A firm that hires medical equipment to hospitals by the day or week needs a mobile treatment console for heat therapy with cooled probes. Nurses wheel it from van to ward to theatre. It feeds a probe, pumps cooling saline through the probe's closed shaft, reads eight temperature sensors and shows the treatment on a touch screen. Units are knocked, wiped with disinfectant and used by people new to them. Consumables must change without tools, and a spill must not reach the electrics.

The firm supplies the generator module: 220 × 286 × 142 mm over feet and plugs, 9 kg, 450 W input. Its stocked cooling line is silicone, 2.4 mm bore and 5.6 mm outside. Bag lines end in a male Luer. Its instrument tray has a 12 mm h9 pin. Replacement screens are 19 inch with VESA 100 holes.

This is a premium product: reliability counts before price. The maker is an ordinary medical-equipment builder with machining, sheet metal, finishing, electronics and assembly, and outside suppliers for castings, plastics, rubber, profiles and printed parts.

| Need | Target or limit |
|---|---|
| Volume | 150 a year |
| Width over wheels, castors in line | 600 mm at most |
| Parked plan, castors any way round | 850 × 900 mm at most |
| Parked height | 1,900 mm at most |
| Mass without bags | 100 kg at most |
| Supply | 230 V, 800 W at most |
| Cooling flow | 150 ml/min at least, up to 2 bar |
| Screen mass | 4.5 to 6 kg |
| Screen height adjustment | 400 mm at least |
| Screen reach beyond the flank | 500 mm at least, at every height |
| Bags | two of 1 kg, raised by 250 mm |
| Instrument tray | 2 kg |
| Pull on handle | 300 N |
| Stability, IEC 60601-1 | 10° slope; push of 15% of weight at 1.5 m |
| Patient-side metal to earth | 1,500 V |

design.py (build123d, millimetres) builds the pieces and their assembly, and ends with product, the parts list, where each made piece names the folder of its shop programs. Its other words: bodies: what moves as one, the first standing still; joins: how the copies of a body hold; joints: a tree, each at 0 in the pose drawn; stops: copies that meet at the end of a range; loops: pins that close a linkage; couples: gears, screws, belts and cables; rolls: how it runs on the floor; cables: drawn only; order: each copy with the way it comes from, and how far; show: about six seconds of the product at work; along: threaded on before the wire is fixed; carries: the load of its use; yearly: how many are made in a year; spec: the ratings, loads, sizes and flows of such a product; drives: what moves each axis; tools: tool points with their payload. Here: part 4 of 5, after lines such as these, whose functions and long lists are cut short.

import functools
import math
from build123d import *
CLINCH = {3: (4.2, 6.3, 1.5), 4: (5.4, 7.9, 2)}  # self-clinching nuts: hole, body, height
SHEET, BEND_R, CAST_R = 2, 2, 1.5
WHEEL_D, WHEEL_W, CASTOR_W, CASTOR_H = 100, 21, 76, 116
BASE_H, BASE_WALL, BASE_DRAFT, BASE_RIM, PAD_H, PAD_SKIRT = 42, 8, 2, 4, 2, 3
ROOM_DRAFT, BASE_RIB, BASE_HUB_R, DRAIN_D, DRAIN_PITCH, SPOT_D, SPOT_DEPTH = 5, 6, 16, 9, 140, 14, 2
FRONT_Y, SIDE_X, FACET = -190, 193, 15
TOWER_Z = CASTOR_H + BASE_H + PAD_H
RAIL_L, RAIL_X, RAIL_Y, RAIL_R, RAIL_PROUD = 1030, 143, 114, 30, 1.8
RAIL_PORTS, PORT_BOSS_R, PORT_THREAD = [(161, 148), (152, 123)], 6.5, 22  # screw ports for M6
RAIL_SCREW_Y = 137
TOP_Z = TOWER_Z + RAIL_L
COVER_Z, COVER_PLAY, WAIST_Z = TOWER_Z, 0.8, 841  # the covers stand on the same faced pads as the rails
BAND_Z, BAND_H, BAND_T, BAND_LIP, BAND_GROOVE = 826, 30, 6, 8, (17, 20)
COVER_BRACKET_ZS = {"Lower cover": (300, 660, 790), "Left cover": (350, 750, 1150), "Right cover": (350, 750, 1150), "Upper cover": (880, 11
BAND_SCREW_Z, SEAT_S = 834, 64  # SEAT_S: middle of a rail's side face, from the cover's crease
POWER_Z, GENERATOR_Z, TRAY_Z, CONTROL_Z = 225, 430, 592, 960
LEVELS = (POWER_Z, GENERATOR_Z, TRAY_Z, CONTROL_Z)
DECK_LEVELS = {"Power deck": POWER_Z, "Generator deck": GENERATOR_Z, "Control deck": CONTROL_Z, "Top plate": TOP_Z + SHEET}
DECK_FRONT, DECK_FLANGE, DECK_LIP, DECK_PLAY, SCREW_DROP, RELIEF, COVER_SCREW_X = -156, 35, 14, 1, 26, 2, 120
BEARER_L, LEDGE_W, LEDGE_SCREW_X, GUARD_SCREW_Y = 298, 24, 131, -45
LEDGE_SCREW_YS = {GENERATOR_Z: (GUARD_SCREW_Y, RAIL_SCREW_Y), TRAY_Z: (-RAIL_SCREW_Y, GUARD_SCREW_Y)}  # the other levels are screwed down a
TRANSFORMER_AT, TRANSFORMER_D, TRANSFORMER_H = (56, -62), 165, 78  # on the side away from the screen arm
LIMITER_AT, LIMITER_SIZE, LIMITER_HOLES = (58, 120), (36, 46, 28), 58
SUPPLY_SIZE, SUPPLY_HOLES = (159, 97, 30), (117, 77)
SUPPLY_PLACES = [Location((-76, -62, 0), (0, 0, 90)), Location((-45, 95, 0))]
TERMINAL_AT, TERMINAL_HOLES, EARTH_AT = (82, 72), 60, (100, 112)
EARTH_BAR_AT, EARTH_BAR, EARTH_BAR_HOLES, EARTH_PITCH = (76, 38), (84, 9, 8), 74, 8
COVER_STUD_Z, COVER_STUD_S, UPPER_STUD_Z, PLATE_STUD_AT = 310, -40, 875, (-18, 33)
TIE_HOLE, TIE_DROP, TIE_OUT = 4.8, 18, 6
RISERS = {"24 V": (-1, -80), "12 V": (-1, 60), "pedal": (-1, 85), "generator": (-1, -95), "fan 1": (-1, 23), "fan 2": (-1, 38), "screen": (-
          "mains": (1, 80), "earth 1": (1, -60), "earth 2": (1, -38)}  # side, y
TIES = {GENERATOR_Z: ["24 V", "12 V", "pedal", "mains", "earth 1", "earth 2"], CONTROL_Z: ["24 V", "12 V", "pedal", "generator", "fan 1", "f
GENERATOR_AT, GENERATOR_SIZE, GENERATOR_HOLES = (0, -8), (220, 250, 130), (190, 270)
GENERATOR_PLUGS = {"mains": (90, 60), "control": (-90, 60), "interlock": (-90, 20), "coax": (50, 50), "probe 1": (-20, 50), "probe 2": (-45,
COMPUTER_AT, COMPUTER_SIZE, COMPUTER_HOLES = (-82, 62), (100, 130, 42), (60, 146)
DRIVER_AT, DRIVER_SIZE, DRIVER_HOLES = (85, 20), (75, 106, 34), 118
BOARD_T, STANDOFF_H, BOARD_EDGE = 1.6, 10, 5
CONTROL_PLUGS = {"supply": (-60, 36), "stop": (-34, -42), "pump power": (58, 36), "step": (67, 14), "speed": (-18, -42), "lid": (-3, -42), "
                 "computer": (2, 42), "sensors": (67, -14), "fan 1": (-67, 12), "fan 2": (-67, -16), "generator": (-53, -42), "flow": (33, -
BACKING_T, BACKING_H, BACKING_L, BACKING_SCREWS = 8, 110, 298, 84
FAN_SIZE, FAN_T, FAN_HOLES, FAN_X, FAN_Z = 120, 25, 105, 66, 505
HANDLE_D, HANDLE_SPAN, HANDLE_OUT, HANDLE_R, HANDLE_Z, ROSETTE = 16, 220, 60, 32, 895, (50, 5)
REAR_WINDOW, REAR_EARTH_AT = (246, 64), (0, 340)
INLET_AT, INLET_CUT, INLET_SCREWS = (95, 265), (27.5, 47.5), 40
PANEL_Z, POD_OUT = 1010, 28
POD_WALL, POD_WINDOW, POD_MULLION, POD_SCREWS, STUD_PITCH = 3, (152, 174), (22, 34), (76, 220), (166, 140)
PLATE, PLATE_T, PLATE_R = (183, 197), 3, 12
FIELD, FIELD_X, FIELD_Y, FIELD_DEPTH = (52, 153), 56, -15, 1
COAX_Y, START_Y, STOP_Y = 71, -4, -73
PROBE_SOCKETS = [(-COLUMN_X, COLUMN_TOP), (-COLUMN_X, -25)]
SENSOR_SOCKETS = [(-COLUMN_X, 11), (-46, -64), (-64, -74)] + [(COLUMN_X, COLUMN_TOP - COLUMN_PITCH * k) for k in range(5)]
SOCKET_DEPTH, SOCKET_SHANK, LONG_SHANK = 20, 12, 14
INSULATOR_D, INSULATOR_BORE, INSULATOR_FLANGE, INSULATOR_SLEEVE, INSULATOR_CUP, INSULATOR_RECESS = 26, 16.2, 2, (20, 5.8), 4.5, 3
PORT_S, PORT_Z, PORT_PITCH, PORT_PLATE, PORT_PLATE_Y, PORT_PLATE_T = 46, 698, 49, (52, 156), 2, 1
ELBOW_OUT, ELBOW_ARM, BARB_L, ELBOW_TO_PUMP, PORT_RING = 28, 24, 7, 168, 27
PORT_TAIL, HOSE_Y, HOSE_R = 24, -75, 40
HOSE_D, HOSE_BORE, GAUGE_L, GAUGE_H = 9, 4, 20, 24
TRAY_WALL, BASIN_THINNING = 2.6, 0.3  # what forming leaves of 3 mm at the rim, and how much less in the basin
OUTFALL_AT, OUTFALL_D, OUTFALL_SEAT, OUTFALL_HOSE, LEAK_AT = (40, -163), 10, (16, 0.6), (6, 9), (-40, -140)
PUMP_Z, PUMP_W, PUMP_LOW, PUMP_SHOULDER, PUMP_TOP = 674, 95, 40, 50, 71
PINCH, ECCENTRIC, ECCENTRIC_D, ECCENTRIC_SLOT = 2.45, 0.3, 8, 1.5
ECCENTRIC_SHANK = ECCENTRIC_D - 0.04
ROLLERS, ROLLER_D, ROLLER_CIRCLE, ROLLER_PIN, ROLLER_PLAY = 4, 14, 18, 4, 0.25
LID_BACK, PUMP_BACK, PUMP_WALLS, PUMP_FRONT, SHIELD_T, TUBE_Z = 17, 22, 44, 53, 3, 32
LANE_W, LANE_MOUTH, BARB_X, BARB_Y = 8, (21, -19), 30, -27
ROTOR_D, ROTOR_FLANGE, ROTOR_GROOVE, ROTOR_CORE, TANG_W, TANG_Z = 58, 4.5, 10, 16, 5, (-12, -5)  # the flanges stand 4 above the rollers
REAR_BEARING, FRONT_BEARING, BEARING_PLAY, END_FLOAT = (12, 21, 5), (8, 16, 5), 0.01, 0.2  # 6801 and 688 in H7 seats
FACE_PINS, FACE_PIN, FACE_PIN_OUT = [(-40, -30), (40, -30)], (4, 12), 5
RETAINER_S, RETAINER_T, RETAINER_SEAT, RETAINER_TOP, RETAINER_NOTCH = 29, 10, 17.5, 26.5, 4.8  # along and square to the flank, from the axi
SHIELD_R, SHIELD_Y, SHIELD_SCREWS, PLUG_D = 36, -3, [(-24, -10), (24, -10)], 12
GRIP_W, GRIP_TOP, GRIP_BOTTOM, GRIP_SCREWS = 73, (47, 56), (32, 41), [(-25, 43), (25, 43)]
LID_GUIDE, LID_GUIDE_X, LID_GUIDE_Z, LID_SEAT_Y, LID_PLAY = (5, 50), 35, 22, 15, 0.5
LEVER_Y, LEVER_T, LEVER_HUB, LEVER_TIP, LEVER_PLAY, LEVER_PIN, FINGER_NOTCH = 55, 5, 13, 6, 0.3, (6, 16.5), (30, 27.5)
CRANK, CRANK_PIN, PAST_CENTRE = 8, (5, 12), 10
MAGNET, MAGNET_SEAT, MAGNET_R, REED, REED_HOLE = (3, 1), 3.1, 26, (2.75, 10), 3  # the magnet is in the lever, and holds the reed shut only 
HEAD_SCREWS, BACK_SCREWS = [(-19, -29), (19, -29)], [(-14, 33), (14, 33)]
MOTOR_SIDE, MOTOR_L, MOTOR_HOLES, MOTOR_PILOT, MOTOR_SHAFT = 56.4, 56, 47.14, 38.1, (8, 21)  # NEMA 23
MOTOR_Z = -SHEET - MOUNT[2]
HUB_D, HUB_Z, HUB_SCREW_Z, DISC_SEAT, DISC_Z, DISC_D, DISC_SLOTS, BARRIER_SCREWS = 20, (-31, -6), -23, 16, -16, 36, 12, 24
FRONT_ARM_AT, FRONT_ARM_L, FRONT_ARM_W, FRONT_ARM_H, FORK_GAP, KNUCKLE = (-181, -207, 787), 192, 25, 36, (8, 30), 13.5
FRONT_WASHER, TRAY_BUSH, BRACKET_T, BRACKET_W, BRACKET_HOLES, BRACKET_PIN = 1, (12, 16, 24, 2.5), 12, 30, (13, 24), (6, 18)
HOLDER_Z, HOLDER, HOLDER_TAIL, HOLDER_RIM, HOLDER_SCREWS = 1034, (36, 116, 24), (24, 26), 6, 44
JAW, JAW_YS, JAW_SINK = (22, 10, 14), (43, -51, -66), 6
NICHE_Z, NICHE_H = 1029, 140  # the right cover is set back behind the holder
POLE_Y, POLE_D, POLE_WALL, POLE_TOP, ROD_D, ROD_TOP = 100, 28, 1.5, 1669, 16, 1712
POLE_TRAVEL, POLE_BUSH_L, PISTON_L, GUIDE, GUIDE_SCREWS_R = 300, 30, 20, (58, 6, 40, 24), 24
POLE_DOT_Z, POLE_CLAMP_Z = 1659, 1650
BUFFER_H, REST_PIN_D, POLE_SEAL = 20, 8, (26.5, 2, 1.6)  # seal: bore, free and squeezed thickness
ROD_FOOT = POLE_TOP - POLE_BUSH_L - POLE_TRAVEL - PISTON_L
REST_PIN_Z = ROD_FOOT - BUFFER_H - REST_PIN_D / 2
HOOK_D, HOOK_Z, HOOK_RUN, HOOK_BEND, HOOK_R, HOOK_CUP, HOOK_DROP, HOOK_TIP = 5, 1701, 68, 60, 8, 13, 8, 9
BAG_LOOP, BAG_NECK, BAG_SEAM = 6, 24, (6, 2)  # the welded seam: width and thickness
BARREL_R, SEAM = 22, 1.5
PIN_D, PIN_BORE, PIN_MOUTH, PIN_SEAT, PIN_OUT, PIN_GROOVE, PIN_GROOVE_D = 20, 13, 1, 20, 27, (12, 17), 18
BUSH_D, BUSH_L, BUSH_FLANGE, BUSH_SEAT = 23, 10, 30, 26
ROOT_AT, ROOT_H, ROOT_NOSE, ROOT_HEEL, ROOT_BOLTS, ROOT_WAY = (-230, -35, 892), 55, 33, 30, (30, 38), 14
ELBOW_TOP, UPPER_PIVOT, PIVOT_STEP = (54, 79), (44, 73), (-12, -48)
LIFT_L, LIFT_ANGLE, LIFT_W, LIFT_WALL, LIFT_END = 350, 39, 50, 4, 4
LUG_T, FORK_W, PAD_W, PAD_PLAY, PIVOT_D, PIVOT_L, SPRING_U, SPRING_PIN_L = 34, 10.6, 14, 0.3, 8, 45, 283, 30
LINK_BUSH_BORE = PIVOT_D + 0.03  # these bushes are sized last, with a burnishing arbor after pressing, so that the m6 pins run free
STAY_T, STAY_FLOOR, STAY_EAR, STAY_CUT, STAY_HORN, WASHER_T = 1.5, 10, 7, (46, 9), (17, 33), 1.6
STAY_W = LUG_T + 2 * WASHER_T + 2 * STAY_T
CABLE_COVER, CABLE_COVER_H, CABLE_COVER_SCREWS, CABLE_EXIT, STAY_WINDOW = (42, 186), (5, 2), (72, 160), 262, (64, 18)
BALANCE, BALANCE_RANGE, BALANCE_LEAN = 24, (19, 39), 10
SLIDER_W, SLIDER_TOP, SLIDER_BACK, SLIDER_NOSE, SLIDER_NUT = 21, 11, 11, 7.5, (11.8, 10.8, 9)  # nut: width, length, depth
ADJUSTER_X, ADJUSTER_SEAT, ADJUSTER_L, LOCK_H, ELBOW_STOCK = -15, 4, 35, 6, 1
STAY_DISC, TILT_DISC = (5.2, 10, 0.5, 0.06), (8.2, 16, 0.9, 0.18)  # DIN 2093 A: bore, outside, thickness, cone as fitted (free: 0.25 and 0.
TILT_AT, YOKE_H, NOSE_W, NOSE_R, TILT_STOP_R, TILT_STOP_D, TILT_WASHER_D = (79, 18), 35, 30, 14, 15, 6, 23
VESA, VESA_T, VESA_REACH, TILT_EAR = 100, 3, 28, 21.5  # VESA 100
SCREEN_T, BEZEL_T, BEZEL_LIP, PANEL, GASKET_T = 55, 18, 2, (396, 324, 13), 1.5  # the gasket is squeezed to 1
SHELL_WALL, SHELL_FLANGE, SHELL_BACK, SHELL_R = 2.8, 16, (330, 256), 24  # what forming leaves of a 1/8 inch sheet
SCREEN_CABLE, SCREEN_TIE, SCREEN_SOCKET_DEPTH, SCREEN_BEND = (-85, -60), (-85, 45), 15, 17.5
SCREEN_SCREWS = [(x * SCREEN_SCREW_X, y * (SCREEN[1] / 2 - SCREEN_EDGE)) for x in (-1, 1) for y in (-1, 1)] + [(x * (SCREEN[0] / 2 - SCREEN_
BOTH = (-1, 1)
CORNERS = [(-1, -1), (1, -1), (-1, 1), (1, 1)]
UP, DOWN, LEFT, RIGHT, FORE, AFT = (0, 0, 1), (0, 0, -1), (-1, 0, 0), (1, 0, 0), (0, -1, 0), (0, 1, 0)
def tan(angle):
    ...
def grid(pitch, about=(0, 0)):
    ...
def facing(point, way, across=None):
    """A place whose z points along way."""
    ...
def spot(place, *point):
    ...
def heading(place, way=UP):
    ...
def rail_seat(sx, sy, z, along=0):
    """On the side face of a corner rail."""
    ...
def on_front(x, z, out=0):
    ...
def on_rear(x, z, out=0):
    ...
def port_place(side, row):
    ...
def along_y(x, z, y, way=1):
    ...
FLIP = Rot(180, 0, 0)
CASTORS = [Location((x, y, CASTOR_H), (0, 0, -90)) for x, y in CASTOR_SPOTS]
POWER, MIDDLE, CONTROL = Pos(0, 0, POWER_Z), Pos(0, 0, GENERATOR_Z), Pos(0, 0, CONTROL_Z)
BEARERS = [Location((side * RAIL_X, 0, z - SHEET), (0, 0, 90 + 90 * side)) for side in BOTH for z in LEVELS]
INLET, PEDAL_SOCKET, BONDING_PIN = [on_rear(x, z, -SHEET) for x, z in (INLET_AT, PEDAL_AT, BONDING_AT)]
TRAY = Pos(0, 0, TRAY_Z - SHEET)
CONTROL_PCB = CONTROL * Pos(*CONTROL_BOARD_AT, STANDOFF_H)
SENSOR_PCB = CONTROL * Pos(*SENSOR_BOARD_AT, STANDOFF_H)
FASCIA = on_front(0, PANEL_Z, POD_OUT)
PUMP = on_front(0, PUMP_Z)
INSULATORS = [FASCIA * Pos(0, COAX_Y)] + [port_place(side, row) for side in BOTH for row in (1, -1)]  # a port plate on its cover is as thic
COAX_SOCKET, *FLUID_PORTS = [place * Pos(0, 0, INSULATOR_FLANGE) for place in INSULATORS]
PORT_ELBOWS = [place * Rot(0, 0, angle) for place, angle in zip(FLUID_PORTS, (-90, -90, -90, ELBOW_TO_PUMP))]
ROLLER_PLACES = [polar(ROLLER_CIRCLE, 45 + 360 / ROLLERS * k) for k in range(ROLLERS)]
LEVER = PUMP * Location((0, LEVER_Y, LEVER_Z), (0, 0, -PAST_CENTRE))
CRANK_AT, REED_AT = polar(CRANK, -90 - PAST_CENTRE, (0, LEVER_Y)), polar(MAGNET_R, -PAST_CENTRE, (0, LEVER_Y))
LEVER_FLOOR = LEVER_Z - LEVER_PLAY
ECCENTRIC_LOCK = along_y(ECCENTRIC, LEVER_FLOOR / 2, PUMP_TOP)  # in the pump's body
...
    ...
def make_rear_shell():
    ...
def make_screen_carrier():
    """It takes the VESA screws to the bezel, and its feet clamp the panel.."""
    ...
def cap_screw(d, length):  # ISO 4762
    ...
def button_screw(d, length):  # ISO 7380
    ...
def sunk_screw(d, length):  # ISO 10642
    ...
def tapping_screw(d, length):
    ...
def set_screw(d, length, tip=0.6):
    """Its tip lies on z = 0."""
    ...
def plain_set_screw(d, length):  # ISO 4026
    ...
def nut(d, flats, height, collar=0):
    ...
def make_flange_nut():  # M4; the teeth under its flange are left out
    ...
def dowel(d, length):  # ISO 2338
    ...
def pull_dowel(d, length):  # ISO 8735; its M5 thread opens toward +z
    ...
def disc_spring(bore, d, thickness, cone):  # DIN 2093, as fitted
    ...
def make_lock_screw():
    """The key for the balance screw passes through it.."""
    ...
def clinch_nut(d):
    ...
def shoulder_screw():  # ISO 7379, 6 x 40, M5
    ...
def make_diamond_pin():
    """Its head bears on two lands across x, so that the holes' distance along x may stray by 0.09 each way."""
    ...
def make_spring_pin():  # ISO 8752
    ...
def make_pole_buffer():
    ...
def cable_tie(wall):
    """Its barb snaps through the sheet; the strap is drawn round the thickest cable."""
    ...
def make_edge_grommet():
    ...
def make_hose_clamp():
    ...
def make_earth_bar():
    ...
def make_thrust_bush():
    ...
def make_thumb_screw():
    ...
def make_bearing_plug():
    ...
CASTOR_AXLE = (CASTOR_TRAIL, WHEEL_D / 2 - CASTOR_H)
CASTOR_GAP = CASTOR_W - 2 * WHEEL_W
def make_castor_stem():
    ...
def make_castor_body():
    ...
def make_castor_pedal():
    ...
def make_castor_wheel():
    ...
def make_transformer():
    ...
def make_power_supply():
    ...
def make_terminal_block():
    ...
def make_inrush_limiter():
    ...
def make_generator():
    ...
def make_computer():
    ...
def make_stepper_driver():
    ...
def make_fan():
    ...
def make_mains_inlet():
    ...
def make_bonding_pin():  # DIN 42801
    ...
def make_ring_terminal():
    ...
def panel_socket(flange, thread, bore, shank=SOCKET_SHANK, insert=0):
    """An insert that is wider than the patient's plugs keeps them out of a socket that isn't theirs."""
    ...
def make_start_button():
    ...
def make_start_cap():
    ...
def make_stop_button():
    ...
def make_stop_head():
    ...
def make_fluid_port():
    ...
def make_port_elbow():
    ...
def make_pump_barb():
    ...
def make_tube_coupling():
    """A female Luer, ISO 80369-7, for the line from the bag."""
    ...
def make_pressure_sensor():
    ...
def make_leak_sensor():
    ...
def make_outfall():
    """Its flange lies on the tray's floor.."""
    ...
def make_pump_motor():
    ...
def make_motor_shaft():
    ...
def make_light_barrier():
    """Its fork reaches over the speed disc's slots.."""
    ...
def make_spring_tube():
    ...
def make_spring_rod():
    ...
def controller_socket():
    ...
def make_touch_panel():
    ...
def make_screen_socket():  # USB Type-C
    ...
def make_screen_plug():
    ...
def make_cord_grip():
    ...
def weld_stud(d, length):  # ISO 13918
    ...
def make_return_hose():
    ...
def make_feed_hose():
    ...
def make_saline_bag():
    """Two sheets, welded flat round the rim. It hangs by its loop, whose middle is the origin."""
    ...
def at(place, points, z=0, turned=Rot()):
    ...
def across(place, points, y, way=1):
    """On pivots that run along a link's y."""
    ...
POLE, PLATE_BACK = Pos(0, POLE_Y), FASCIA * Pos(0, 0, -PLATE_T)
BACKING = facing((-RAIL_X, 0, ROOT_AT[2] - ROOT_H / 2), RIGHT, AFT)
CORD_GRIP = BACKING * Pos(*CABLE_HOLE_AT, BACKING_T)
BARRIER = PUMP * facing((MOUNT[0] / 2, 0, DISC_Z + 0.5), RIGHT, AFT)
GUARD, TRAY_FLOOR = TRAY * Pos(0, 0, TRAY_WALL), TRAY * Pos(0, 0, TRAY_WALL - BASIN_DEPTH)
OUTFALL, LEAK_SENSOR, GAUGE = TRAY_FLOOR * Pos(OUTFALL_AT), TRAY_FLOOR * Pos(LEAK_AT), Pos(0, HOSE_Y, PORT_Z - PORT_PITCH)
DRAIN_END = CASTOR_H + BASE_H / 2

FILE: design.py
COUPLING, LID_SENSOR = PUMP * on_flank(-1, RETAINER_S + RETAINER_T), PUMP * Pos(*REED_AT, LEVER_FLOOR - LEVER_PLAY - REED[1])
SCREEN_SOCKET, TOUCH_PANEL = DISPLAY * Pos(SCREEN_CABLE) * FLIP, DISPLAY * Pos(0, 0, BEZEL_BACK + SHEET)
TILT_AXIS = YOKE * along_y(*TILT_AT, 0)
STOP_BUTTON, START_BUTTON = at(FASCIA, [(0, STOP_Y), (0, START_Y)])
INSULATED_NUTS = [place * Pos(0, 0, -PLATE_T - INSULATOR_CUP) * FLIP for place in INSULATORS]
FLOW_SOCKET, EARTH, REAR_EARTH = port_place(-1, 0), POWER * Pos(EARTH_AT), on_rear(*REAR_EARTH_AT, -SHEET) * FLIP
TRANSFORMER, TERMINAL_BLOCK, GENERATOR = POWER * Pos(TRANSFORMER_AT), POWER * Pos(TERMINAL_AT), MIDDLE * Pos(GENERATOR_AT)
LIMITER, COMPUTER, DRIVER = POWER * Pos(LIMITER_AT), CONTROL * Pos(COMPUTER_AT), CONTROL * Pos(DRIVER_AT)
SPRING_WAY = (SPRING_HEAD - SPRING_FOOT).normalized()
PIVOTS = [(ELBOW, UPPER_PIVOT, LOWER_PIVOT), (HEAD, (0, 0), PIVOT_STEP)]
STAY_ENDS, TILT_HALF = [(0, 0), (LIFT_L, 0)], NOSE_W / 2 + WASHER_T + VESA_T
STAY_STACK, TILT_STACK = sum(STAY_DISC[2:]), 2 * TILT_DISC[2] + TILT_DISC[3]  # the height of one disc, and of a nested pair
TILT_DISCS = TILT_AXIS * FLIP * Pos(0, 0, TILT_HALF + WASHER_T + TILT_STACK)  # where the rims of the two pairs meet

LEDGE_NUTS = [[Pos(x, y, z - 2 * SHEET) * FLIP for x, y in ledge_screws(*LEDGE_SCREW_YS.get(z, ())) if x * side > 0] for side in BOTH for z in LEVELS]
CLINCHED = {**{name: [Pos(0, 0, DECK_LEVELS[name]) * mouth * Pos(0, 0, -SHEET) * FLIP for mouth in mouths] for name, mouths in deck_nuts().items()}, "Screen carrier": at(DISPLAY, grid((VESA, VESA)), SHELL_WALL + SHEET),
            **{f"Deck bearer-{k}": seats for k, seats in enumerate(LEDGE_NUTS, 1)}}
BONDED = {  # the earth stud on the inside of each cover, with its lead along x
    "Lower cover": facing((COVER_STUD_S, FRONT_Y + SHEET, COVER_STUD_Z), AFT, RIGHT), "Left cover": facing((SHEET - SIDE_X, -COVER_STUD_S, COVER_STUD_Z), RIGHT, DOWN),
    "Right cover": facing((SIDE_X - SHEET, -COVER_STUD_S, COVER_STUD_Z), LEFT, DOWN), "Upper cover": facing((COVER_STUD_S, FRONT_Y + SHEET, UPPER_STUD_Z), AFT, RIGHT),
    "Connector plate": PLATE_BACK * Pos(PLATE_STUD_AT) * FLIP,
}
EARTH_TAGS, EARTH_RAIL = [EARTH, *[place * Pos(0, 0, WASHER_T) for place in BONDED.values()], REAR_EARTH], POWER * Pos(EARTH_BAR_AT)
BRACKET_DOWEL, DIAMOND_PIN = [facing(spot(place, 0, 0, BRACKET_T - BRACKET_PIN[1]), heading(place), BRACKET_PINS[1].position - BRACKET_PINS[0].position) for place in BRACKET_PINS]  # x runs from pin to pin
HANDLE_FEET = [on_rear(s * HANDLE_SPAN / 2, HANDLE_Z) for s in BOTH]

SEATS = {
    "Clinch nut": sum(CLINCHED.values(), []),
    "Stay clinch nut": at(STAY, [(u, 0) for u in CABLE_COVER_SCREWS], STAY_T - STAY_FLOOR),
    "Cable tie": [Pos(0, 0, level) * place for level in TIES for place in tie_places(level)],
    "Cover bracket": COVER_BRACKETS,
    "Cover stud": [place * ON_COVER for place in COVER_BRACKETS],
    "Cover nut": [place * ON_COVER * Pos(0, 0, SHEET) for place in COVER_BRACKETS],
    "Cover screw": [place * ON_RAIL * Pos(0, 0, SHEET) for place in COVER_BRACKETS],
    "Earth stud": [place * Pos(0, 0, -SHEET) for place in (EARTH, REAR_EARTH)],
    "Bonding stud": list(BONDED.values()),
    "Earth washer": list(BONDED.values()),
    "Earth terminal": EARTH_TAGS,
    "Earth nut": [place * Pos(0, 0, 0.8) for place in EARTH_TAGS],
    "Earth bar screw": at(POWER, earth_bar_screws(), EARTH_BAR[2]),
    "Handle rosette": [place * Pos(0, 0, z) for z in (0, -SHEET - ROSETTE[1]) for place in HANDLE_FEET],
    "Hose clamp": [*[place * Pos(0, 0, 1 - PORT_TAIL) for place in FLUID_PORTS], *[GAUGE * facing((s * (GAUGE_L / 2 + 2), 0, 0), (s, 0, 0)) for s in BOTH], OUTFALL * Pos(0, 0, -11) * FLIP],
    "Castor stem": CASTORS,
    "Castor wheel": [place * along_y(*CASTOR_AXLE, side * CASTOR_GAP / 2, side) for place in CASTORS for side in BOTH],
    "Rail bolt": at(Pos(), [(sx * x, sy * y) for sx, sy in CORNERS for x, y in RAIL_PORTS], CASTOR_H + BASE_H - BASE_WALL + SPOT_DEPTH, FLIP),
    "Deck bearer": BEARERS,
    "Bearer screw": [place * facing((SHEET, s * RAIL_SCREW_Y, SHEET - SCREW_DROP), RIGHT) for place in BEARERS for s in BOTH],
    "Deck screw": [Pos(x, y, z) for z in (POWER_Z, GENERATOR_Z, CONTROL_Z) for x, y in ledge_screws(*LEDGE_SCREW_YS.get(z, ()))],
    "Tray screw": at(GUARD, ledge_screws(-RAIL_SCREW_Y)) + at(GUARD, ledge_screws(GUARD_SCREW_Y), SHEET),
    "Limiter screw": at(POWER, limiter_screws(), 3),
    "Backing screw": at(BACKING, grid((2 * RAIL_SCREW_Y, BACKING_SCREWS)), BACKING_T),
    "Root bolt": at(BACKING, grid(ROOT_BOLTS, (ROOT_AT[1], 0)), BACKING_T),
    "Top screw": at(Pos(), top_screws(), CAP_TOP),
    "Band screw": [rail_seat(sx, sy, BAND_SCREW_Z) * Pos(0, 0, BAND_T) for sx, sy in CORNERS],
    "Rear screw": [on_rear(x, z) for x, z in rear_screws()],
    "Handle bolt": [place * Pos(0, 0, -SHEET - ROSETTE[1]) * FLIP for place in HANDLE_FEET],
    "Fan": [on_rear(s * FAN_X, FAN_Z, -SHEET) * FLIP for s in BOTH],
    "Fan screw": [on_rear(x, z) for s in BOTH for x, z in grid((FAN_HOLES, FAN_HOLES), (s * FAN_X, FAN_Z))],
    "Inlet screw": at(INLET, [(s * INLET_SCREWS / 2, 0) for s in BOTH], 3),
    "Inlet nut": at(INLET, [(s * INLET_SCREWS / 2, 0) for s in BOTH], -SHEET, FLIP),
    "Supply screw": [POWER * place * Pos(0, 0, -SHEET) * FLIP for place in supply_screws()],
    "Terminal screw": at(POWER, terminal_screws(), 4),
    "Generator screw": at(GENERATOR, grid(GENERATOR_HOLES), 3),
    "Generator nut": at(GENERATOR, grid(GENERATOR_HOLES), -SHEET, FLIP),
    "Computer screw": at(COMPUTER, grid(COMPUTER_HOLES), 2),
    "Driver screw": at(CONTROL, driver_screws(), 3),
    "Standoff": at(CONTROL, standoffs(), -SHEET),
    "Board screw": at(CONTROL, standoffs(), STANDOFF_H + BOARD_T),
    "Plate stud": at(PLATE_BACK, grid(STUD_PITCH), 0, FLIP),
    "Plate nut": at(PLATE_BACK, grid(STUD_PITCH), -POD_WALL, FLIP),
    "Surround screw": at(FASCIA, grid(POD_SCREWS), -POD_OUT - SHEET, FLIP),
    "Probe socket": at(FASCIA, PROBE_SOCKETS, -FIELD_DEPTH),
    "Probe nut": at(PLATE_BACK, PROBE_SOCKETS, 0, FLIP),
    "Sensor socket": at(FASCIA, SENSOR_SOCKETS, -FIELD_DEPTH),
    "Sensor nut": at(PLATE_BACK, SENSOR_SOCKETS, 0, FLIP),
    "Panel nut": [INSULATED_NUTS[0], *[place * Pos(0, 0, -PLATE_T) * FLIP for place in (STOP_BUTTON, FLOW_SOCKET)], SCREEN_SOCKET * Pos(0, 0, -SHELL_WALL) * FLIP],
    "Insulating bush": INSULATORS,
    "Insulating cup": [place * Pos(0, 0, -PLATE_T) for place in INSULATORS],
    "Fluid port": FLUID_PORTS,
    "Probe line ring": FLUID_PORTS[:2],
    "Pump line ring": FLUID_PORTS[2:],
    "Port elbow": PORT_ELBOWS,
    "Port nut": INSULATED_NUTS[1:],
    "Feed hose": [Location((0, 0, PORT_Z - PORT_PITCH), (0, angle, 0)) for angle in (180, 0)],
    "Pump barb": [PUMP * facing((s * BARB_X, -PUMP_LOW, TUBE_Z), FORE) for s in BOTH],
    "Pump roller": at(PUMP, ROLLER_PLACES, TUBE_Z - ROTOR_GROOVE / 2 + ROLLER_PLAY),
    "Roller pin": at(PUMP, ROLLER_PLACES, TUBE_Z - 9),
    "Pump screw": at(PUMP, HEAD_SCREWS, PUMP_FRONT - 4.5),
    "Mount screw": at(PUMP, BACK_SCREWS, MOTOR_Z, FLIP),
    "Motor screw": at(PUMP, grid((MOTOR_HOLES, MOTOR_HOLES)), MOTOR_Z - 5, FLIP),
    "Barrier screw": at(BARRIER, [(s * BARRIER_SCREWS / 2, 0) for s in BOTH], 2.5),
    "Shield screw": at(PUMP, SHIELD_SCREWS, PUMP_FRONT + SHIELD_T),
    "Grip screw": at(PUMP, GRIP_SCREWS, PUMP_FRONT + SHIELD_T),
    "Lid guide": [PUMP * place for place in lid_guides(0)],
    "Face pin": at(PUMP, FACE_PINS, PUMP_WALLS + FACE_PIN_OUT - FACE_PIN[1]),
    "Tube retainer": [PUMP * on_flank(-1, RETAINER_S, 0), PUMP * on_flank(1, RETAINER_S + RETAINER_T, 0) * Rot(0, 180, 0)],
    "Bracket screw": [place * Pos(0, 0, BRACKET_T) for place in BRACKET_SEATS],
    "Front washer": [FRONT_ARM * Pos(0, 0, z) for z in (FORK_GAP[0], FORK_GAP[1] - FRONT_WASHER)],
    "Holder screw": [HOLDER_PLACE * facing((8, s * HOLDER_SCREWS / 2, HOLDER[2] / 2), RIGHT) for s in BOTH],
    "Line jaw": at(HOLDER_PLACE, [(jaw_x(y), y + JAW[1] / 2) for y in JAW_YS], HOLDER[2] - 2 - JAW_SINK, Rot(90, 0, 0)),
    "Pole guide": GUIDE_PLACES,
    "Guide screw": at(GUIDE_PLACES[0], GUIDE_SCREWS, GUIDE[1]),
    "Seal screw": at(GUIDE_PLACES[1], GUIDE_SCREWS, GUIDE[1]),
    "Guide set screw": [place * along_y(0, (GUIDE[1] + GUIDE[3]) / 2, POLE_D / 2 + 6) for place in GUIDE_PLACES],
    "Bag hook": [POLE * Location((0, 0, HOOK_Z), (0, 0, angle)) * Rot(90, 0, 0) for angle in (180, 0)],
    "Saline bag": at(POLE, [(s * HOOK_LOW[0], 0) for s in BOTH], HOOK_LOW[1] + HOOK_D / 2 + 1 - BAG_LOOP),
    "Swivel pin": SWIVELS,
    "Thrust bush": SWIVELS,
    "Guide bush": [place * Pos(0, 0, SEAM + BUSH_SEAT - BUSH_L) for place in SWIVELS],
    "Friction screw": FRICTIONS,
    "Link bush": [place * along_y(*upper, side * (LUG_T / 2 - BUSH_L), side) for place, upper, _ in PIVOTS for side in BOTH],
    "Stay bush": [place * along_y(*lower, side * (LUG_T / 2 - BUSH_L), side) for place, _, lower in PIVOTS for side in BOTH],
    "Link pin": across(LIFT, STAY_ENDS, -PIVOT_L / 2),
    "Stay washer": [STAY * along_y(u, v, side * LUG_T / 2, side) for u, v in STAY_ENDS for side in BOTH],
    "Stay bolt": across(STAY, STAY_ENDS, -STAY_W / 2, -1),
    "Stay disc": [place * seat for place in across(STAY, STAY_ENDS, STAY_W / 2) for seat in (Pos(), Pos(0, 0, 2 * STAY_STACK) * FLIP, Pos(0, 0, 2 * STAY_STACK))],
    "Stay nut": across(STAY, STAY_ENDS, STAY_W / 2 + 3 * STAY_STACK),
    "Cable cover screw": at(STAY, [(u, 0) for u in CABLE_COVER_SCREWS], -STAY_FLOOR - 1.5, FLIP),
    "Tilt washer": [TILT_AXIS * side * Pos(0, 0, NOSE_W / 2) for side in (Rot(), FLIP)],
    "Tilt bolt washer": [TILT_AXIS * side * Pos(0, 0, TILT_HALF) for side in (Rot(), FLIP)],
    "Tilt disc": [TILT_DISCS * side * Pos(0, 0, k * TILT_DISC[2]) for side, k in ((FLIP, 1), (FLIP, 0), (Rot(), 0), (Rot(), 1))],
    "Screen plug": [COMPUTER * Pos(-28, 14 - COMPUTER_SIZE[1] / 2, COMPUTER_SIZE[2] + 6), SCREEN_SOCKET * Pos(0, 0, 2.5), TOUCH_PANEL * controller_socket()],
    "VESA screw": at(TILT, grid((VESA, VESA)), VESA_REACH - VESA_T, FLIP),
    "Screen screw": at(DISPLAY, SCREEN_SCREWS, BEZEL_BACK - SHELL_WALL, FLIP),
}

if __name__ == "__main__":
    castor_stem, castor_body, castor_pedal, castor_wheel = make_castor_stem(), make_castor_body(), make_castor_pedal(), make_castor_wheel()
    power_supply, fan, feed_hose, hose_clamp = make_power_supply(), make_fan(), make_feed_hose(), make_hose_clamp()
    deck_bearer, ring_terminal, handle_rosette = make_deck_bearer(), make_ring_terminal(), make_handle_rosette()
    fluid_port, port_elbow, pump_barb, pump_roller, line_jaw = make_fluid_port(), make_port_elbow(), make_pump_barb(), make_pump_roller(), make_line_jaw()
    insulating_bush, insulating_cup, cover_bracket, flange_nut = make_insulating_bush(), make_insulating_cup(), make_cover_bracket(), make_flange_nut()
    pole_guide, bag_hook, saline_bag = make_pole_guide(), make_bag_hook(), make_saline_bag()
    swivel_pin, thrust_bush, tube_retainer, screen_plug = make_swivel_pin(), make_thrust_bush(), make_tube_retainer(), make_screen_plug()
    assembly = Compound(children=[
        Pos(0, 0, CASTOR_H) * make_base(),  # Base-1
        *[place * castor_stem for place in CASTORS],  # Castor stem
        *[place * castor_body for place in CASTORS],  # Castor body
        *[place * castor_pedal for place in CASTORS],  # Castor pedal
        *[place * castor_wheel for place in SEATS["Castor wheel"]],  # Castor wheel
        Pos(0, 0, TOWER_Z) * make_front_left_rail(),  # Front left rail-1
        Pos(0, 0, TOWER_Z) * make_front_right_rail(),  # Front right rail-1
        Pos(0, 0, TOWER_Z) * make_rear_left_rail(),  # Rear left rail-1
        Pos(0, 0, TOWER_Z) * make_rear_right_rail(),  # Rear right rail-1
        *[place * cap_screw(6, 25) for place in SEATS["Rail bolt"]],  # Rail bolt
        *[place * deck_bearer for place in BEARERS],  # Deck bearer
        *[place * button_screw(5, 8) for place in SEATS["Bearer screw"]],  # Bearer screw
        POWER * make_power_deck(),  # Power deck-1
        MIDDLE * make_generator_deck(),  # Generator deck-1
        CONTROL * make_control_deck(),  # Control deck-1
        *[place * button_screw(4, 10) for place in SEATS["Deck screw"]],  # Deck screw
        *[place * clinch_nut(4) for place in SEATS["Clinch nut"]],  # Clinch nut
        *[place * cable_tie(SHEET) for place in SEATS["Cable tie"]],  # Cable tie
        BACKING * make_backing_plate(),  # Backing plate-1
        *[place * cap_screw(5, 14) for place in SEATS["Backing screw"]],  # Backing screw
        on_front(0, COVER_Z) * make_lower_cover(),  # Lower cover-1
        on_front(0, WAIST_Z) * make_upper_cover(),  # Upper cover-1
        facing((-SIDE_X, 0, COVER_Z), LEFT, FORE) * make_left_cover(),  # Left cover-1
        facing((SIDE_X, 0, COVER_Z), RIGHT, AFT) * make_right_cover(),  # Right cover-1
        *[place * cover_bracket for place in COVER_BRACKETS],  # Cover bracket
        *[place * weld_stud(4, 8) for place in SEATS["Cover stud"]],  # Cover stud
        *[place * flange_nut for place in SEATS["Cover nut"]],  # Cover nut
        *[place * button_screw(4, 8) for place in SEATS["Cover screw"]],  # Cover screw
        facing((SIDE_X - SHEET, 0, NICHE_Z), RIGHT, AFT) * make_side_niche(),  # Side niche-1
        Pos(0, 0, TOP_Z + SHEET) * make_top_plate(),  # Top plate-1
        Pos(0, 0, TOP_Z + SHEET) * make_top_cap(),  # Top cap-1
        *[place * button_screw(6, 20) for place in SEATS["Top screw"]],  # Top screw

        Pos(0, 0, BAND_Z) * make_front_band(),  # Front band-1
        Pos(0, 0, BAND_Z) * make_rear_band(),  # Rear band-1
        *[place * sunk_screw(4, 12) for place in SEATS["Band screw"]],  # Band screw
        on_rear(0, 0) * make_rear_cover(),  # Rear cover-1
        *[place * button_screw(4, 8) for place in SEATS["Rear screw"]],  # Rear screw
        on_rear(0, HANDLE_Z, ROSETTE[1]) * Rot(90, 0, 0) * make_handle(),  # Handle-1
        *[place * handle_rosette for place in SEATS["Handle rosette"]],  # Handle rosette
        *[place * cap_screw(8, 25) for place in SEATS["Handle bolt"]],  # Handle bolt
        *[place * fan for place in SEATS["Fan"]],  # Fan
        *[place * tapping_screw(4.8, 13) for place in SEATS["Fan screw"]],  # Fan screw
        INLET * make_mains_inlet(),  # Mains inlet-1
        *[place * sunk_screw(3, 10) for place in SEATS["Inlet screw"]],  # Inlet screw
        *[place * nut(3, 5.5, 2.4, 1.6) for place in SEATS["Inlet nut"]],  # Inlet nut
        BONDING_PIN * make_bonding_pin(),  # Bonding pin-1
        BONDING_PIN * Pos(0, 0, -SHEET) * FLIP * nut(6, 10, 5.2),  # Bonding nut-1
        PEDAL_SOCKET * panel_socket(22, 18, 14, insert=11.5),  # Pedal socket-1
        PEDAL_SOCKET * Pos(0, 0, -SHEET) * FLIP * nut(18, 22, 2.5),  # Pedal nut-1
        TRANSFORMER * make_transformer(),  # Transformer-1
        TRANSFORMER * Pos(0, 0, -SHEET) * FLIP * cap_screw(8, 20),  # Transformer bolt-1
        LIMITER * make_inrush_limiter(),  # Inrush limiter-1
        *[place * button_screw(4, 8) for place in SEATS["Limiter screw"]],  # Limiter screw
        POWER * SUPPLY_PLACES[0] * power_supply,  # Pump supply-1
        POWER * SUPPLY_PLACES[1] * power_supply,  # Computer supply-1
        *[place * button_screw(3, 4) for place in SEATS["Supply screw"]],  # Supply screw
        TERMINAL_BLOCK * make_terminal_block(),  # Terminal block-1
        *[place * button_screw(4, 8) for place in SEATS["Terminal screw"]],  # Terminal screw
        *[place * dowel(4, 10) for place in SEATS["Earth stud"]],  # Earth stud
        *[place * weld_stud(4, 10) for place in SEATS["Bonding stud"]],  # Bonding stud
        *[place * sleeve(6.4, 12, WASHER_T) for place in SEATS["Earth washer"]],  # Earth washer
        *[place * ring_terminal for place in EARTH_TAGS],  # Earth terminal
        *[place * nut(4, 7, 3.2, 1.8) for place in SEATS["Earth nut"]],  # Earth nut
        EARTH_RAIL * make_earth_bar(),  # Earth bar-1
        *[place * button_screw(4, 12) for place in SEATS["Earth bar screw"]],  # Earth bar screw
        GENERATOR * make_generator(),  # Generator-1
        *[place * cap_screw(5, 14) for place in SEATS["Generator screw"]],  # Generator screw
        *[place * nut(5, 8, 4.7, 1.5) for place in SEATS["Generator nut"]],  # Generator nut
        COMPUTER * make_computer(),  # Computer-1
        *[place * button_screw(4, 8) for place in SEATS["Computer screw"]],  # Computer screw
        DRIVER * make_stepper_driver(),  # Stepper driver-1
        *[place * button_screw(4, 8) for place in SEATS["Driver screw"]],  # Driver screw
        *[place * sleeve(3, CLINCH[3][0], STANDOFF_H + SHEET) for place in SEATS["Standoff"]],  # Standoff
        CONTROL_PCB * make_control_board(),  # Control board-1
        SENSOR_PCB * make_sensor_board(),  # Sensor board-1
        *[place * button_screw(3, 8) for place in SEATS["Board screw"]],  # Board screw
        FASCIA * make_panel_surround(),  # Panel surround-1
        *[place * tapping_screw(4.2, 13) for place in SEATS["Surround screw"]],  # Surround screw
        FASCIA * make_connector_plate(),  # Connector plate-1
        *[place * weld_stud(3, 8) for place in SEATS["Plate stud"]],  # Plate stud
        *[place * nut(3, 5.5, 2.4) for place in SEATS["Plate nut"]],  # Plate nut
        *[place * panel_socket(18, 14, 10) for place in SEATS["Probe socket"]],  # Probe socket
        *[place * nut(14, 17, 2.5) for place in SEATS["Probe nut"]],  # Probe nut
        *[place * panel_socket(16, 12, 8) for place in SEATS["Sensor socket"]],  # Sensor socket
        *[place * nut(12, 14, 2) for place in SEATS["Sensor nut"]],  # Sensor nut
        *[place * insulating_bush for place in INSULATORS],  # Insulating bush
        *[place * insulating_cup for place in SEATS["Insulating cup"]],  # Insulating cup
        COAX_SOCKET * panel_socket(21, 16, 13, LONG_SHANK),  # Coax socket-1
        FLOW_SOCKET * panel_socket(24, 16, 12, insert=9.5),  # Flow socket-1
        *[place * nut(16, 19, 2.5) for place in SEATS["Panel nut"]],  # Panel nut
        START_BUTTON * make_start_button(),  # Start button-1
        START_BUTTON * make_start_cap(),  # Start cap-1
        START_BUTTON * Pos(0, 0, -PLATE_T) * FLIP * nut(22, 25, 3),  # Start nut-1
        STOP_BUTTON * make_stop_button(),  # Stop button-1
        STOP_BUTTON * make_stop_head(),  # Stop head-1
        port_place(-1, 0) * make_left_port_plate(),  # Left port plate-1
        port_place(1, 0) * make_right_port_plate(),  # Right port plate-1
        *[place * fluid_port for place in FLUID_PORTS],  # Fluid port
        *[place * port_elbow for place in PORT_ELBOWS],  # Port elbow
        *[place * sleeve(21, PORT_RING, 2.5) for place in SEATS["Probe line ring"]],  # Probe line ring
        *[place * sleeve(21, PORT_RING - 2, 2.5) for place in SEATS["Pump line ring"]],  # Pump line ring
        *[place * nut(16, 19, 2.5) for place in SEATS["Port nut"]],  # Port nut
        Pos(0, 0, PORT_Z + PORT_PITCH) * make_return_hose(),  # Return hose-1
        *[place * feed_hose for place in SEATS["Feed hose"]],  # Feed hose
        GAUGE * make_pressure_sensor(),  # Pressure sensor-1
        *[place * hose_clamp for place in SEATS["Hose clamp"]],  # Hose clamp
        TRAY * make_drip_tray(),  # Drip tray-1
        GUARD * make_splash_guard(),  # Splash guard-1
        *[place * button_screw(4, 12) for place in SEATS["Tray screw"]],  # Tray screw
        LEAK_SENSOR * make_leak_sensor(),  # Leak sensor-1
        OUTFALL * make_outfall(),  # Outfall-1
        OUTFALL * Pos(0, 0, OUTFALL_SEAT[1] - TRAY_WALL) * FLIP * nut(OUTFALL_D, 13, 2.5),  # Outfall nut-1
        Pos(*OUTFALL_AT, DRAIN_END) * sleeve(*OUTFALL_HOSE, OUTFALL.position.Z - 10 - DRAIN_END),  # Drain hose-1
        PUMP * make_pump_body(),  # Pump body-1
        PUMP * make_pump_face(),  # Pump face-1
        *[place * dowel(*FACE_PIN) for place in SEATS["Face pin"]],  # Face pin
        *[place * cap_screw(4, 60) for place in SEATS["Pump screw"]],  # Pump screw
        PUMP * Pos(0, 0, PUMP_FRONT) * make_pump_shield(),  # Pump shield-1
        *[place * button_screw(3, 10) for place in SEATS["Shield screw"]],  # Shield screw
        PUMP * Pos(0, 0, PUMP_FRONT + SHIELD_T) * make_bearing_plug(),  # Bearing plug-1
        *[place * pump_barb for place in SEATS["Pump barb"]],  # Pump barb
        PUMP * make_pump_tube(),  # Pump tube-1
        COUPLING * make_tube_coupling(),  # Tube coupling-1
        *[place * tube_retainer for place in SEATS["Tube retainer"]],  # Tube retainer
        PUMP * make_pump_lid(),  # Pump lid-1
        PUMP * Pos(0, 0, PUMP_FRONT) * make_lid_grip(),  # Lid grip-1
        *[place * button_screw(3, 8) for place in SEATS["Grip screw"]],  # Grip screw
        *[place * dowel(*LID_GUIDE) for place in SEATS["Lid guide"]],  # Lid guide
        LEVER * make_lid_lever(),  # Lid lever-1
        PUMP * Pos(ECCENTRIC, LEVER_Y) * make_lever_pin(),  # Lever pin-1
        PUMP * ECCENTRIC_LOCK * Pos(0, 0, LEVER_Y + ECCENTRIC_SHANK / 2 + 10 - PUMP_TOP) * plain_set_screw(4, 10),  # Eccentric screw-1
        LEVER * Pos(0, -CRANK) * dowel(*CRANK_PIN),  # Crank pin-1
        LEVER * Pos(MAGNET_R, 0) * dowel(*MAGNET),  # Lid magnet-1
        LID_SENSOR * dowel(*REED),  # Lid sensor-1
        PUMP * make_pump_rotor(),  # Pump rotor-1
        *[place * pump_roller for place in SEATS["Pump roller"]],  # Pump roller
        *[place * dowel(ROLLER_PIN, 18) for place in SEATS["Roller pin"]],  # Roller pin
        PUMP * Pos(0, 0, PUMP_BACK - REAR_BEARING[2]) * sleeve(REAR_BEARING[0], 14.9, REAR_BEARING[2]),  # Rear bearing inner ring-1
        PUMP * Pos(0, 0, PUMP_BACK - REAR_BEARING[2]) * sleeve(15.4, *REAR_BEARING[1:], 0.3),  # Rear bearing outer ring-1
        PUMP * Pos(0, 0, PUMP_WALLS) * sleeve(FRONT_BEARING[0], 10.6, FRONT_BEARING[2]),  # Front bearing inner ring-1
        PUMP * Pos(0, 0, PUMP_WALLS) * sleeve(11, *FRONT_BEARING[1:], 0.3),  # Front bearing outer ring-1
        PUMP * make_motor_mount(),  # Motor mount-1
        *[place * cap_screw(4, 45) for place in SEATS["Mount screw"]],  # Mount screw
        PUMP * Pos(0, 0, MOTOR_Z) * make_pump_motor(),  # Pump motor-1
        PUMP * Pos(0, 0, MOTOR_Z) * make_motor_shaft(),  # Motor shaft-1
        *[place * cap_screw(4, 12) for place in SEATS["Motor screw"]],  # Motor screw
        PUMP * make_drive_hub(),  # Drive hub-1
        PUMP * along_y(0, HUB_SCREW_Z, MOTOR_SHAFT[0] / 2 + 5.5) * plain_set_screw(4, 6),  # Hub screw-1
        PUMP * Pos(0, 0, DISC_Z) * make_speed_disc(),  # Speed disc-1
        BARRIER * make_light_barrier(),  # Light barrier-1
        *[place * button_screw(3, 8) for place in SEATS["Barrier screw"]],  # Barrier screw
        FRONT_ARM * make_front_bracket(),  # Front bracket-1
        BRACKET_DOWEL * dowel(*BRACKET_PIN),  # Bracket pin-1
        DIAMOND_PIN * make_diamond_pin(),  # Diamond pin-1
        *[place * button_screw(6, 20) for place in SEATS["Bracket screw"]],  # Bracket screw
        FRONT_ARM * make_front_arm(),  # Front arm-1
        *[place * sleeve(6.4, 12, FRONT_WASHER) for place in SEATS["Front washer"]],  # Front washer
        FRONT_ARM * Pos(0, 0, FRONT_ARM_H) * sunk_screw(6, 35),  # Front pivot screw-1
        FRONT_ARM * Pos(FRONT_ARM_L, 0, FRONT_ARM_H) * make_tray_bush(),  # Tray bush-1
        HOLDER_PLACE * make_line_holder(),  # Line holder-1
        *[place * cap_screw(4, 14) for place in SEATS["Holder screw"]],  # Holder screw
        *[place * line_jaw for place in SEATS["Line jaw"]],  # Line jaw
        *[place * pole_guide for place in GUIDE_PLACES],  # Pole guide
        *[place * button_screw(4, 12) for place in SEATS["Guide screw"]],  # Guide screw
        POLE * Pos(0, 0, CAP_TOP) * make_pole_seal(),  # Pole seal-1
        *[place * button_screw(4, 16) for place in SEATS["Seal screw"]],  # Seal screw
        *[place * plain_set_screw(5, 6) for place in SEATS["Guide set screw"]],  # Guide set screw
        POLE * Pos(0, 0, CONTROL_Z) * make_pole_tube(),  # Pole tube-1
        POLE * facing((-POLE_D / 2, 0, REST_PIN_Z), RIGHT, AFT) * make_spring_pin(),  # Rest pin-1
        POLE * Pos(0, 0, ROD_FOOT - BUFFER_H) * make_pole_buffer(),  # Pole buffer-1
        POLE * Pos(0, 0, POLE_TOP) * make_pole_bush(),  # Pole bush-1
        POLE * along_y(0, POLE_DOT_Z, -POLE_D / 2 - 0.4, -1) * plain_set_screw(4, 6),  # Bush screw-1
        POLE * along_y(0, POLE_CLAMP_Z, ROD_D / 2) * make_thumb_screw(),  # Thumb screw-1
        POLE * Pos(0, 0, ROD_FOOT) * make_pole_rod(),  # Pole rod-1
        POLE * Pos(0, 0, ROD_FOOT) * make_pole_piston(),  # Pole piston-1
        POLE * facing((-12, 0, ROD_FOOT + PISTON_L / 2), RIGHT) * dowel(4, 24),  # Piston pin-1
        *[place * bag_hook for place in SEATS["Bag hook"]],  # Bag hook
        *[place * saline_bag for place in SEATS["Saline bag"]],  # Saline bag
        ROOT * make_arm_root(),  # Arm root-1
        *[place * cap_screw(6, 20) for place in SEATS["Root bolt"]],  # Root bolt
        CORD_GRIP * make_cord_grip(),  # Cord grip-1
        *[place * swivel_pin for place in SWIVELS],  # Swivel pin
        *[place * thrust_bush for place in SWIVELS],  # Thrust bush
        *[place * sleeve(PIN_D, BUSH_D, BUSH_L, 0.2) for place in SEATS["Guide bush"]],  # Guide bush
        *[place * set_screw(5, 10) for place in FRICTIONS],  # Friction screw
        LINK * make_lower_link(),  # Lower link-1
        ELBOW * make_elbow(),  # Elbow-1
        *[place * sleeve(LINK_BUSH_BORE, PIVOT_D + 2, BUSH_L, 0.2) for place in SEATS["Link bush"]],  # Link bush
        *[place * sleeve(6, 8, BUSH_L, 0.2) for place in SEATS["Stay bush"]],  # Stay bush
        SLIDER * make_spring_slider(),  # Spring slider-1
        ADJUSTER * cap_screw(6, ADJUSTER_L),  # Balance screw-1
        ADJUSTER * Pos(0, 0, 6.1) * make_lock_screw(),  # Lock screw-1
        SLIDER * along_y(0, 0, 0.5 - SLIDER_W / 2) * dowel(PIVOT_D, SLIDER_W - 1),  # Anchor pin-1
        facing(SPRING_FOOT, AFT, SPRING_WAY) * make_spring_rod(),  # Gas spring rod-1
        facing(SPRING_HEAD, AFT, -SPRING_WAY) * make_spring_tube(),  # Gas spring tube-1
        LIFT * make_lift_link(),  # Lift link-1
        *[place * pull_dowel(PIVOT_D, PIVOT_L) for place in SEATS["Link pin"]],  # Link pin
        LIFT * along_y(SPRING_U, 0, -SPRING_PIN_L / 2) * pull_dowel(PIVOT_D, SPRING_PIN_L),  # Eye pin-1
        STAY * make_lift_stay(),  # Lift stay-1
        *[place * sleeve(6.4, 12, WASHER_T) for place in SEATS["Stay washer"]],  # Stay washer
        *[place * shoulder_screw() for place in SEATS["Stay bolt"]],  # Stay bolt
        *[place * disc_spring(*STAY_DISC) for place in SEATS["Stay disc"]],  # Stay disc
        *[place * nut(5, 8, 4.7, 1.5) for place in SEATS["Stay nut"]],  # Stay nut
        *[place * clinch_nut(3) for place in SEATS["Stay clinch nut"]],  # Stay clinch nut
        STAY * Pos(CABLE_EXIT, 0, -STAY_FLOOR) * make_edge_grommet(),  # Edge grommet-1
        STAY * Pos(0, 0, -STAY_FLOOR) * make_cable_cover(),  # Cable cover-1
        *[place * button_screw(3, 5) for place in SEATS["Cable cover screw"]],  # Cable cover screw
        HEAD * make_arm_head(),  # Arm head-1
        YOKE * make_yoke(),  # Yoke-1
        TILT_AXIS * Pos(-TILT_STOP_R, 0, -20) * dowel(TILT_STOP_D, 40),  # Tilt stop pin-1
        *[place * sleeve(8.2, TILT_WASHER_D, WASHER_T) for place in SEATS["Tilt washer"]],  # Tilt washer
        *[place * sleeve(8.4, 16, WASHER_T) for place in SEATS["Tilt bolt washer"]],  # Tilt bolt washer
        *[place * disc_spring(*TILT_DISC) for place in SEATS["Tilt disc"]],  # Tilt disc
        TILT_AXIS * Pos(0, 0, TILT_HALF + WASHER_T) * cap_screw(8, 60),  # Tilt bolt-1
        TILT_DISCS * Pos(0, 0, TILT_STACK) * nut(8, 13, 6.8, 2.4),  # Tilt nut-1
        TILT * make_screen_plate(),  # Screen plate-1
        *[place * button_screw(4, 10) for place in SEATS["VESA screw"]],  # VESA screw
        DISPLAY * make_rear_shell(),  # Rear shell-1
        SCREEN_SOCKET * make_screen_socket(),  # Screen socket-1
        *[place * screen_plug for place in SEATS["Screen plug"]],  # Screen plug
        DISPLAY * Pos(SCREEN_TIE) * FLIP * cable_tie(SHELL_WALL),  # Screen tie-1
        DISPLAY * make_screen_carrier(),  # Screen carrier-1
        TOUCH_PANEL * make_touch_panel(),  # Touch panel-1
        DISPLAY * Pos(0, 0, SCREEN_T - BEZEL_LIP) * make_panel_gasket(),  # Panel gasket-1
        DISPLAY * make_bezel(),  # Bezel-1
        *[place * button_screw(3, 10) for place in SEATS["Screen screw"]],  # Screen screw
    ])


# ---------------------------------------------------------------- the product

def xyz(point):
    return [round(v, 3) + 0.0 for v in (point.position if isinstance(point, Location) else point)]


def copies(*names):
    """Copies by name; a name without a number stands for all of its copies."""
    return [copy for name in names for copy in ([name] if name[-1].isdigit() else [f"{name}-{k + 1}" for k in range(len(SEATS.get(name, "1")))])]


def bought(name, material, finish, grams, *threads, **more):
    return {"bought": name, "material": material, "finish": finish, "grams": grams, **({"threads": list(threads)} if threads else {}), **more}


def thread(male, d, pitch, start, end, where=(0, 0)):
    return {"male": male, "d": d, "pitch": pitch, "from": [*where, start], "to": [*where, end]}


def panel_nut(d, flats, height, grams):
    return bought(f"thin panel nut M{d}x1, hexagon {flats}, {height} thick, brass", "brass", "nickel", grams, thread(False, d, 1, 0, height))


def socket(name, d, finish, grams, material="brass", shank=SOCKET_SHANK):
    return bought(name, material, finish, grams, thread(True, d, 1, -shank, 0))


def hinge(name, on, moves, place, axis, span=None, **more):
    return {"name": name, "type": "hinge", "on": on, "moves": moves, "at": xyz(place), "axis": xyz(axis), **({"range": list(span)} if span else {}), **more}


def slide(name, on, moves, place, axis, span, **more):
    return {**hinge(name, on, moves, place, axis, span, **more), "type": "slide"}


def stops(joint, span, *between):
    return [{"joint": joint, "at": end, "between": copies(*pair)} for end, pair in zip(span, between * 2)]


def joins(how, holder, *held):
    return [[copy, *copies(holder), how] for copy in copies(*held)]


def put(way, travel, *names):
    return [{"put": [name for name in names if name[0] == "@"] or copies(*names), "from": xyz(way), "travel": travel}]


def fit(name, travel, numbers=None, way=UP):
    """Puts copies in along their own axes, those of one direction in one step."""
    steps = {}
    for k, place in enumerate(SEATS[name], 1):
        if numbers is None or k in numbers:
            steps.setdefault(tuple(xyz(heading(place, way))), []).append(f"{name}-{k}")
    return [step for axis, names in steps.items() for step in put(axis, travel, *names)]


def group(name, first, *steps):
    return [{"group": name, "steps": [{"put": copies(*first)}] + sum(steps, [])}]


def numbers(host):
    """The numbers of the clinch nuts in a piece."""
    first = sum(len(seats) for seats in list(CLINCHED.values())[:list(CLINCHED).index(host)])
    return range(first + 1, first + len(CLINCHED[host]) + 1)


def side_frame(name, first, *more):
    """Two rails and the four bearers between them, screwed together on the bench."""
    bearers, inward = range(first, first + len(LEVELS)), heading(BEARERS[first - 1], RIGHT)
    return [step for k in bearers for step in group(f"bearer {k}", [f"Deck bearer-{k}"], fit("Clinch nut", 12, numbers(f"Deck bearer-{k}")))] + group(
        f"{name} frame", [f"Front {name} rail"], *[put(inward, 30, f"@bearer {k}") for k in bearers], put(-inward, 30, f"Rear {name} rail"), fit("Bearer screw", 30, range(2 * first - 1, 2 * bearers[-1] + 1)), *more)


def lay_in(name, lift):
    """A group that comes in from the rear, between the rails, and is let down on its bearers."""
    return [{"put": [name], "path": [[0, 0, lift], [0, 450, 0]]}]


def bond(host):
    """Welds the earth stud to a cover, and puts its lead on; the washer lies round the stud's flange."""
    k = list(BONDED).index(host) + 1
    return fit("Bonding stud", 20, [k]) + fit("Earth washer", 20, [k]) + fit("Earth terminal", 20, [k + 1]) + fit("Earth nut", 20, [k + 1])


def bracket_numbers(host):
    hosts = [name for name in COVER_BRACKET_ZS for _ in cover_brackets(name)]
    return [k for k, name in enumerate(hosts, 1) if name == host]


def hang(host, *more):
    """A cover gets its studs and brackets on the bench, slides down its slots, and is screwed to the rails from inside."""
    ks = bracket_numbers(host)
    brackets = [step for k in ks for step in put(heading(SEATS["Cover stud"][k - 1]), 20, f"Cover bracket-{k}")]
    return group(host.lower(), [host], fit("Cover stud", 20, ks), bond(host), brackets, fit("Cover nut", 20, ks), *more) + put(UP, 1060, "@" + host.lower()) + fit("Cover screw", 20, ks)


def run(corners, radius, body="frame"):
    """Points and directions along straights with round bends."""
    points, marks = [Vector(*c) for c in corners], []
    ways = [(b - a).normalized() for a, b in zip(points, points[1:])]
    for p, a, b in zip(points[1:], ways, ways[1:]):
        marks += [(p - a * radius * tan(a.get_angle(b) / 2), a), (p + b * radius * tan(a.get_angle(b) / 2), b)]
    marks = [(points[0], ways[0]), *marks, (points[-1], ways[-1])]
    return [[body, xyz(p), xyz(way)] for (p, way), (before, _) in zip(marks, [(None, None)] + marks) if before is None or (p - before).length > 1]


def cable(d, colour, *corners):
    return {"d": d, "finish": colour + " rubber", "through": run(corners, 3.5 * d)}


def mark(body, place, point, way):
    return [body, xyz(spot(place, *point)), xyz(heading(place, way).normalized())]


def lead_out(place, point, length, way=UP):
    """The first two corners of a cable that leaves a terminal."""
    start = spot(place, *point)
    return [start, start + heading(place, way) * length]


def plug(name, rise):
    return lead_out(CONTROL_PCB, (*CONTROL_PLUGS[name], BOARD_T + 6), rise)


def generator_plug(name, rise):
    return lead_out(GENERATOR, (*GENERATOR_PLUGS[name], GENERATOR_SIZE[2] + 12), rise)


def supply_terminal(k, pole, rise):
    return lead_out(POWER * SUPPLY_PLACES[k], (SUPPLY_SIZE[0] / 2 - 9.5, -12 + 9.5 * pole, 17), rise)


def block_terminal(pole, row, rise):
    return lead_out(TERMINAL_BLOCK, (11 * (pole - 1.5), 5.5 * row, 14), rise)


def computer_socket(k, rise):
    return lead_out(COMPUTER, (28 * k, 14 - COMPUTER_SIZE[1] / 2, COMPUTER_SIZE[2] + 6), rise)


def limiter_terminal(pole, row, rise):
    return lead_out(LIMITER, (8 * pole, 14 * row, LIMITER_SIZE[2] - 4), rise)


def driver_plug(k, rise):
    return lead_out(DRIVER, (6 - DRIVER_SIZE[0] / 2, 32 * k, 18), rise)


def tail(place, length, depth=SOCKET_DEPTH, shift=0):
    return lead_out(place, (shift, 0, -depth), length, DOWN)


def tag_lead(k, length):
    return lead_out(EARTH_TAGS[k], (18.3, 0, 2.5), length, RIGHT)


def bar_terminal(k, rise):
    return lead_out(EARTH_RAIL, (EARTH_PITCH * (k - 3.5), 0, EARTH_BAR[2] - 1), rise)

def riser(name, z):
    """A point of the upright way along which a cable is tied to the deck bearers."""
    side, y = RISERS[name]
    return side * (RAIL_X + TIE_OUT), y, z


def harness(d, colour, start, way, end):
    """A cable from one terminal to another; it changes level in the riser that way names."""
    between = [riser(way, start[-1].Z), riser(way, end[-1].Z)] if way else []
    return cable(d, colour, *start, *between, *end[::-1])


def front_lead(d, colour, start, end):
    """From behind the front cover up or down to the level of end."""
    return cable(d, colour, *start, (start[-1].X, start[-1].Y, end[-1].Z), *end[::-1])


def wet_lead(start, x, name, rise):
    """From a sensor in the wet bay up past the hoses, and round the control deck's front edge."""
    end = plug(name, rise)
    return cable(3, "grey", *start, (x, -120, start[-1].Z + 25), (x, -120, 880), (x, FRONT_WAY, 925), (x, FRONT_WAY, end[-1].Z), *end[::-1])


WHITE, BLUE_GREY, GREY, ARM_GREY, DARK_GREY, PUMP_GREY, BLACK = "#f2f2f4 paint", "#5f7378 paint", "#8a8d90 paint", "#c9c9ce paint", "#66666a paint", "#a9a9ac paint", "#1b1b1c paint"
BAR, SHEET_ALLOY, EXTRUDED, CAST, GALVANISED = "aluminium 6061-T6", "aluminium 5052-H32", "aluminium 6063-T6", "aluminium A356", "galvanised steel DX51D"
CASTOR = "medical twin-wheel castor 100, M12 stem, total brake, 100 kg"
GAS_SPRING = "gas spring with eyes 10/22, stroke 100, length 304, 900 N"
MOTOR = "NEMA stepper motor 23, 56 x 56, D shaft 8, 1.2 N m, 2.8 A"
STOP, START = "emergency stop switch for a 16 mm hole, red 28 mm mushroom, latching, 2 NC, 24 V 3 A", "lit push button 22 mm, 1 NO, 24 V"
LINING = "mild steel strip with sintered bronze and PTFE lining"
LIFT_RANGE, SLIDER_RANGE = (0, 2 * LIFT_ANGLE), [end - BALANCE for end in BALANCE_RANGE]
HOSE = "braided silicone hose 4 x 9, 10 bar"
HOSE_ENDS = ["Return hose-1", "Feed hose-1", "Return hose-1", "Feed hose-2", "Feed hose-1", "Feed hose-2", "Drain hose-1"]  # under each clamp
FRONT_WAY, OVER_POWER = DECK_FRONT - 10, POWER_Z + TRANSFORMER_H + 55
SOCKET_LEAD = FRONT_WAY - FRONT_Y + POD_OUT - SOCKET_DEPTH
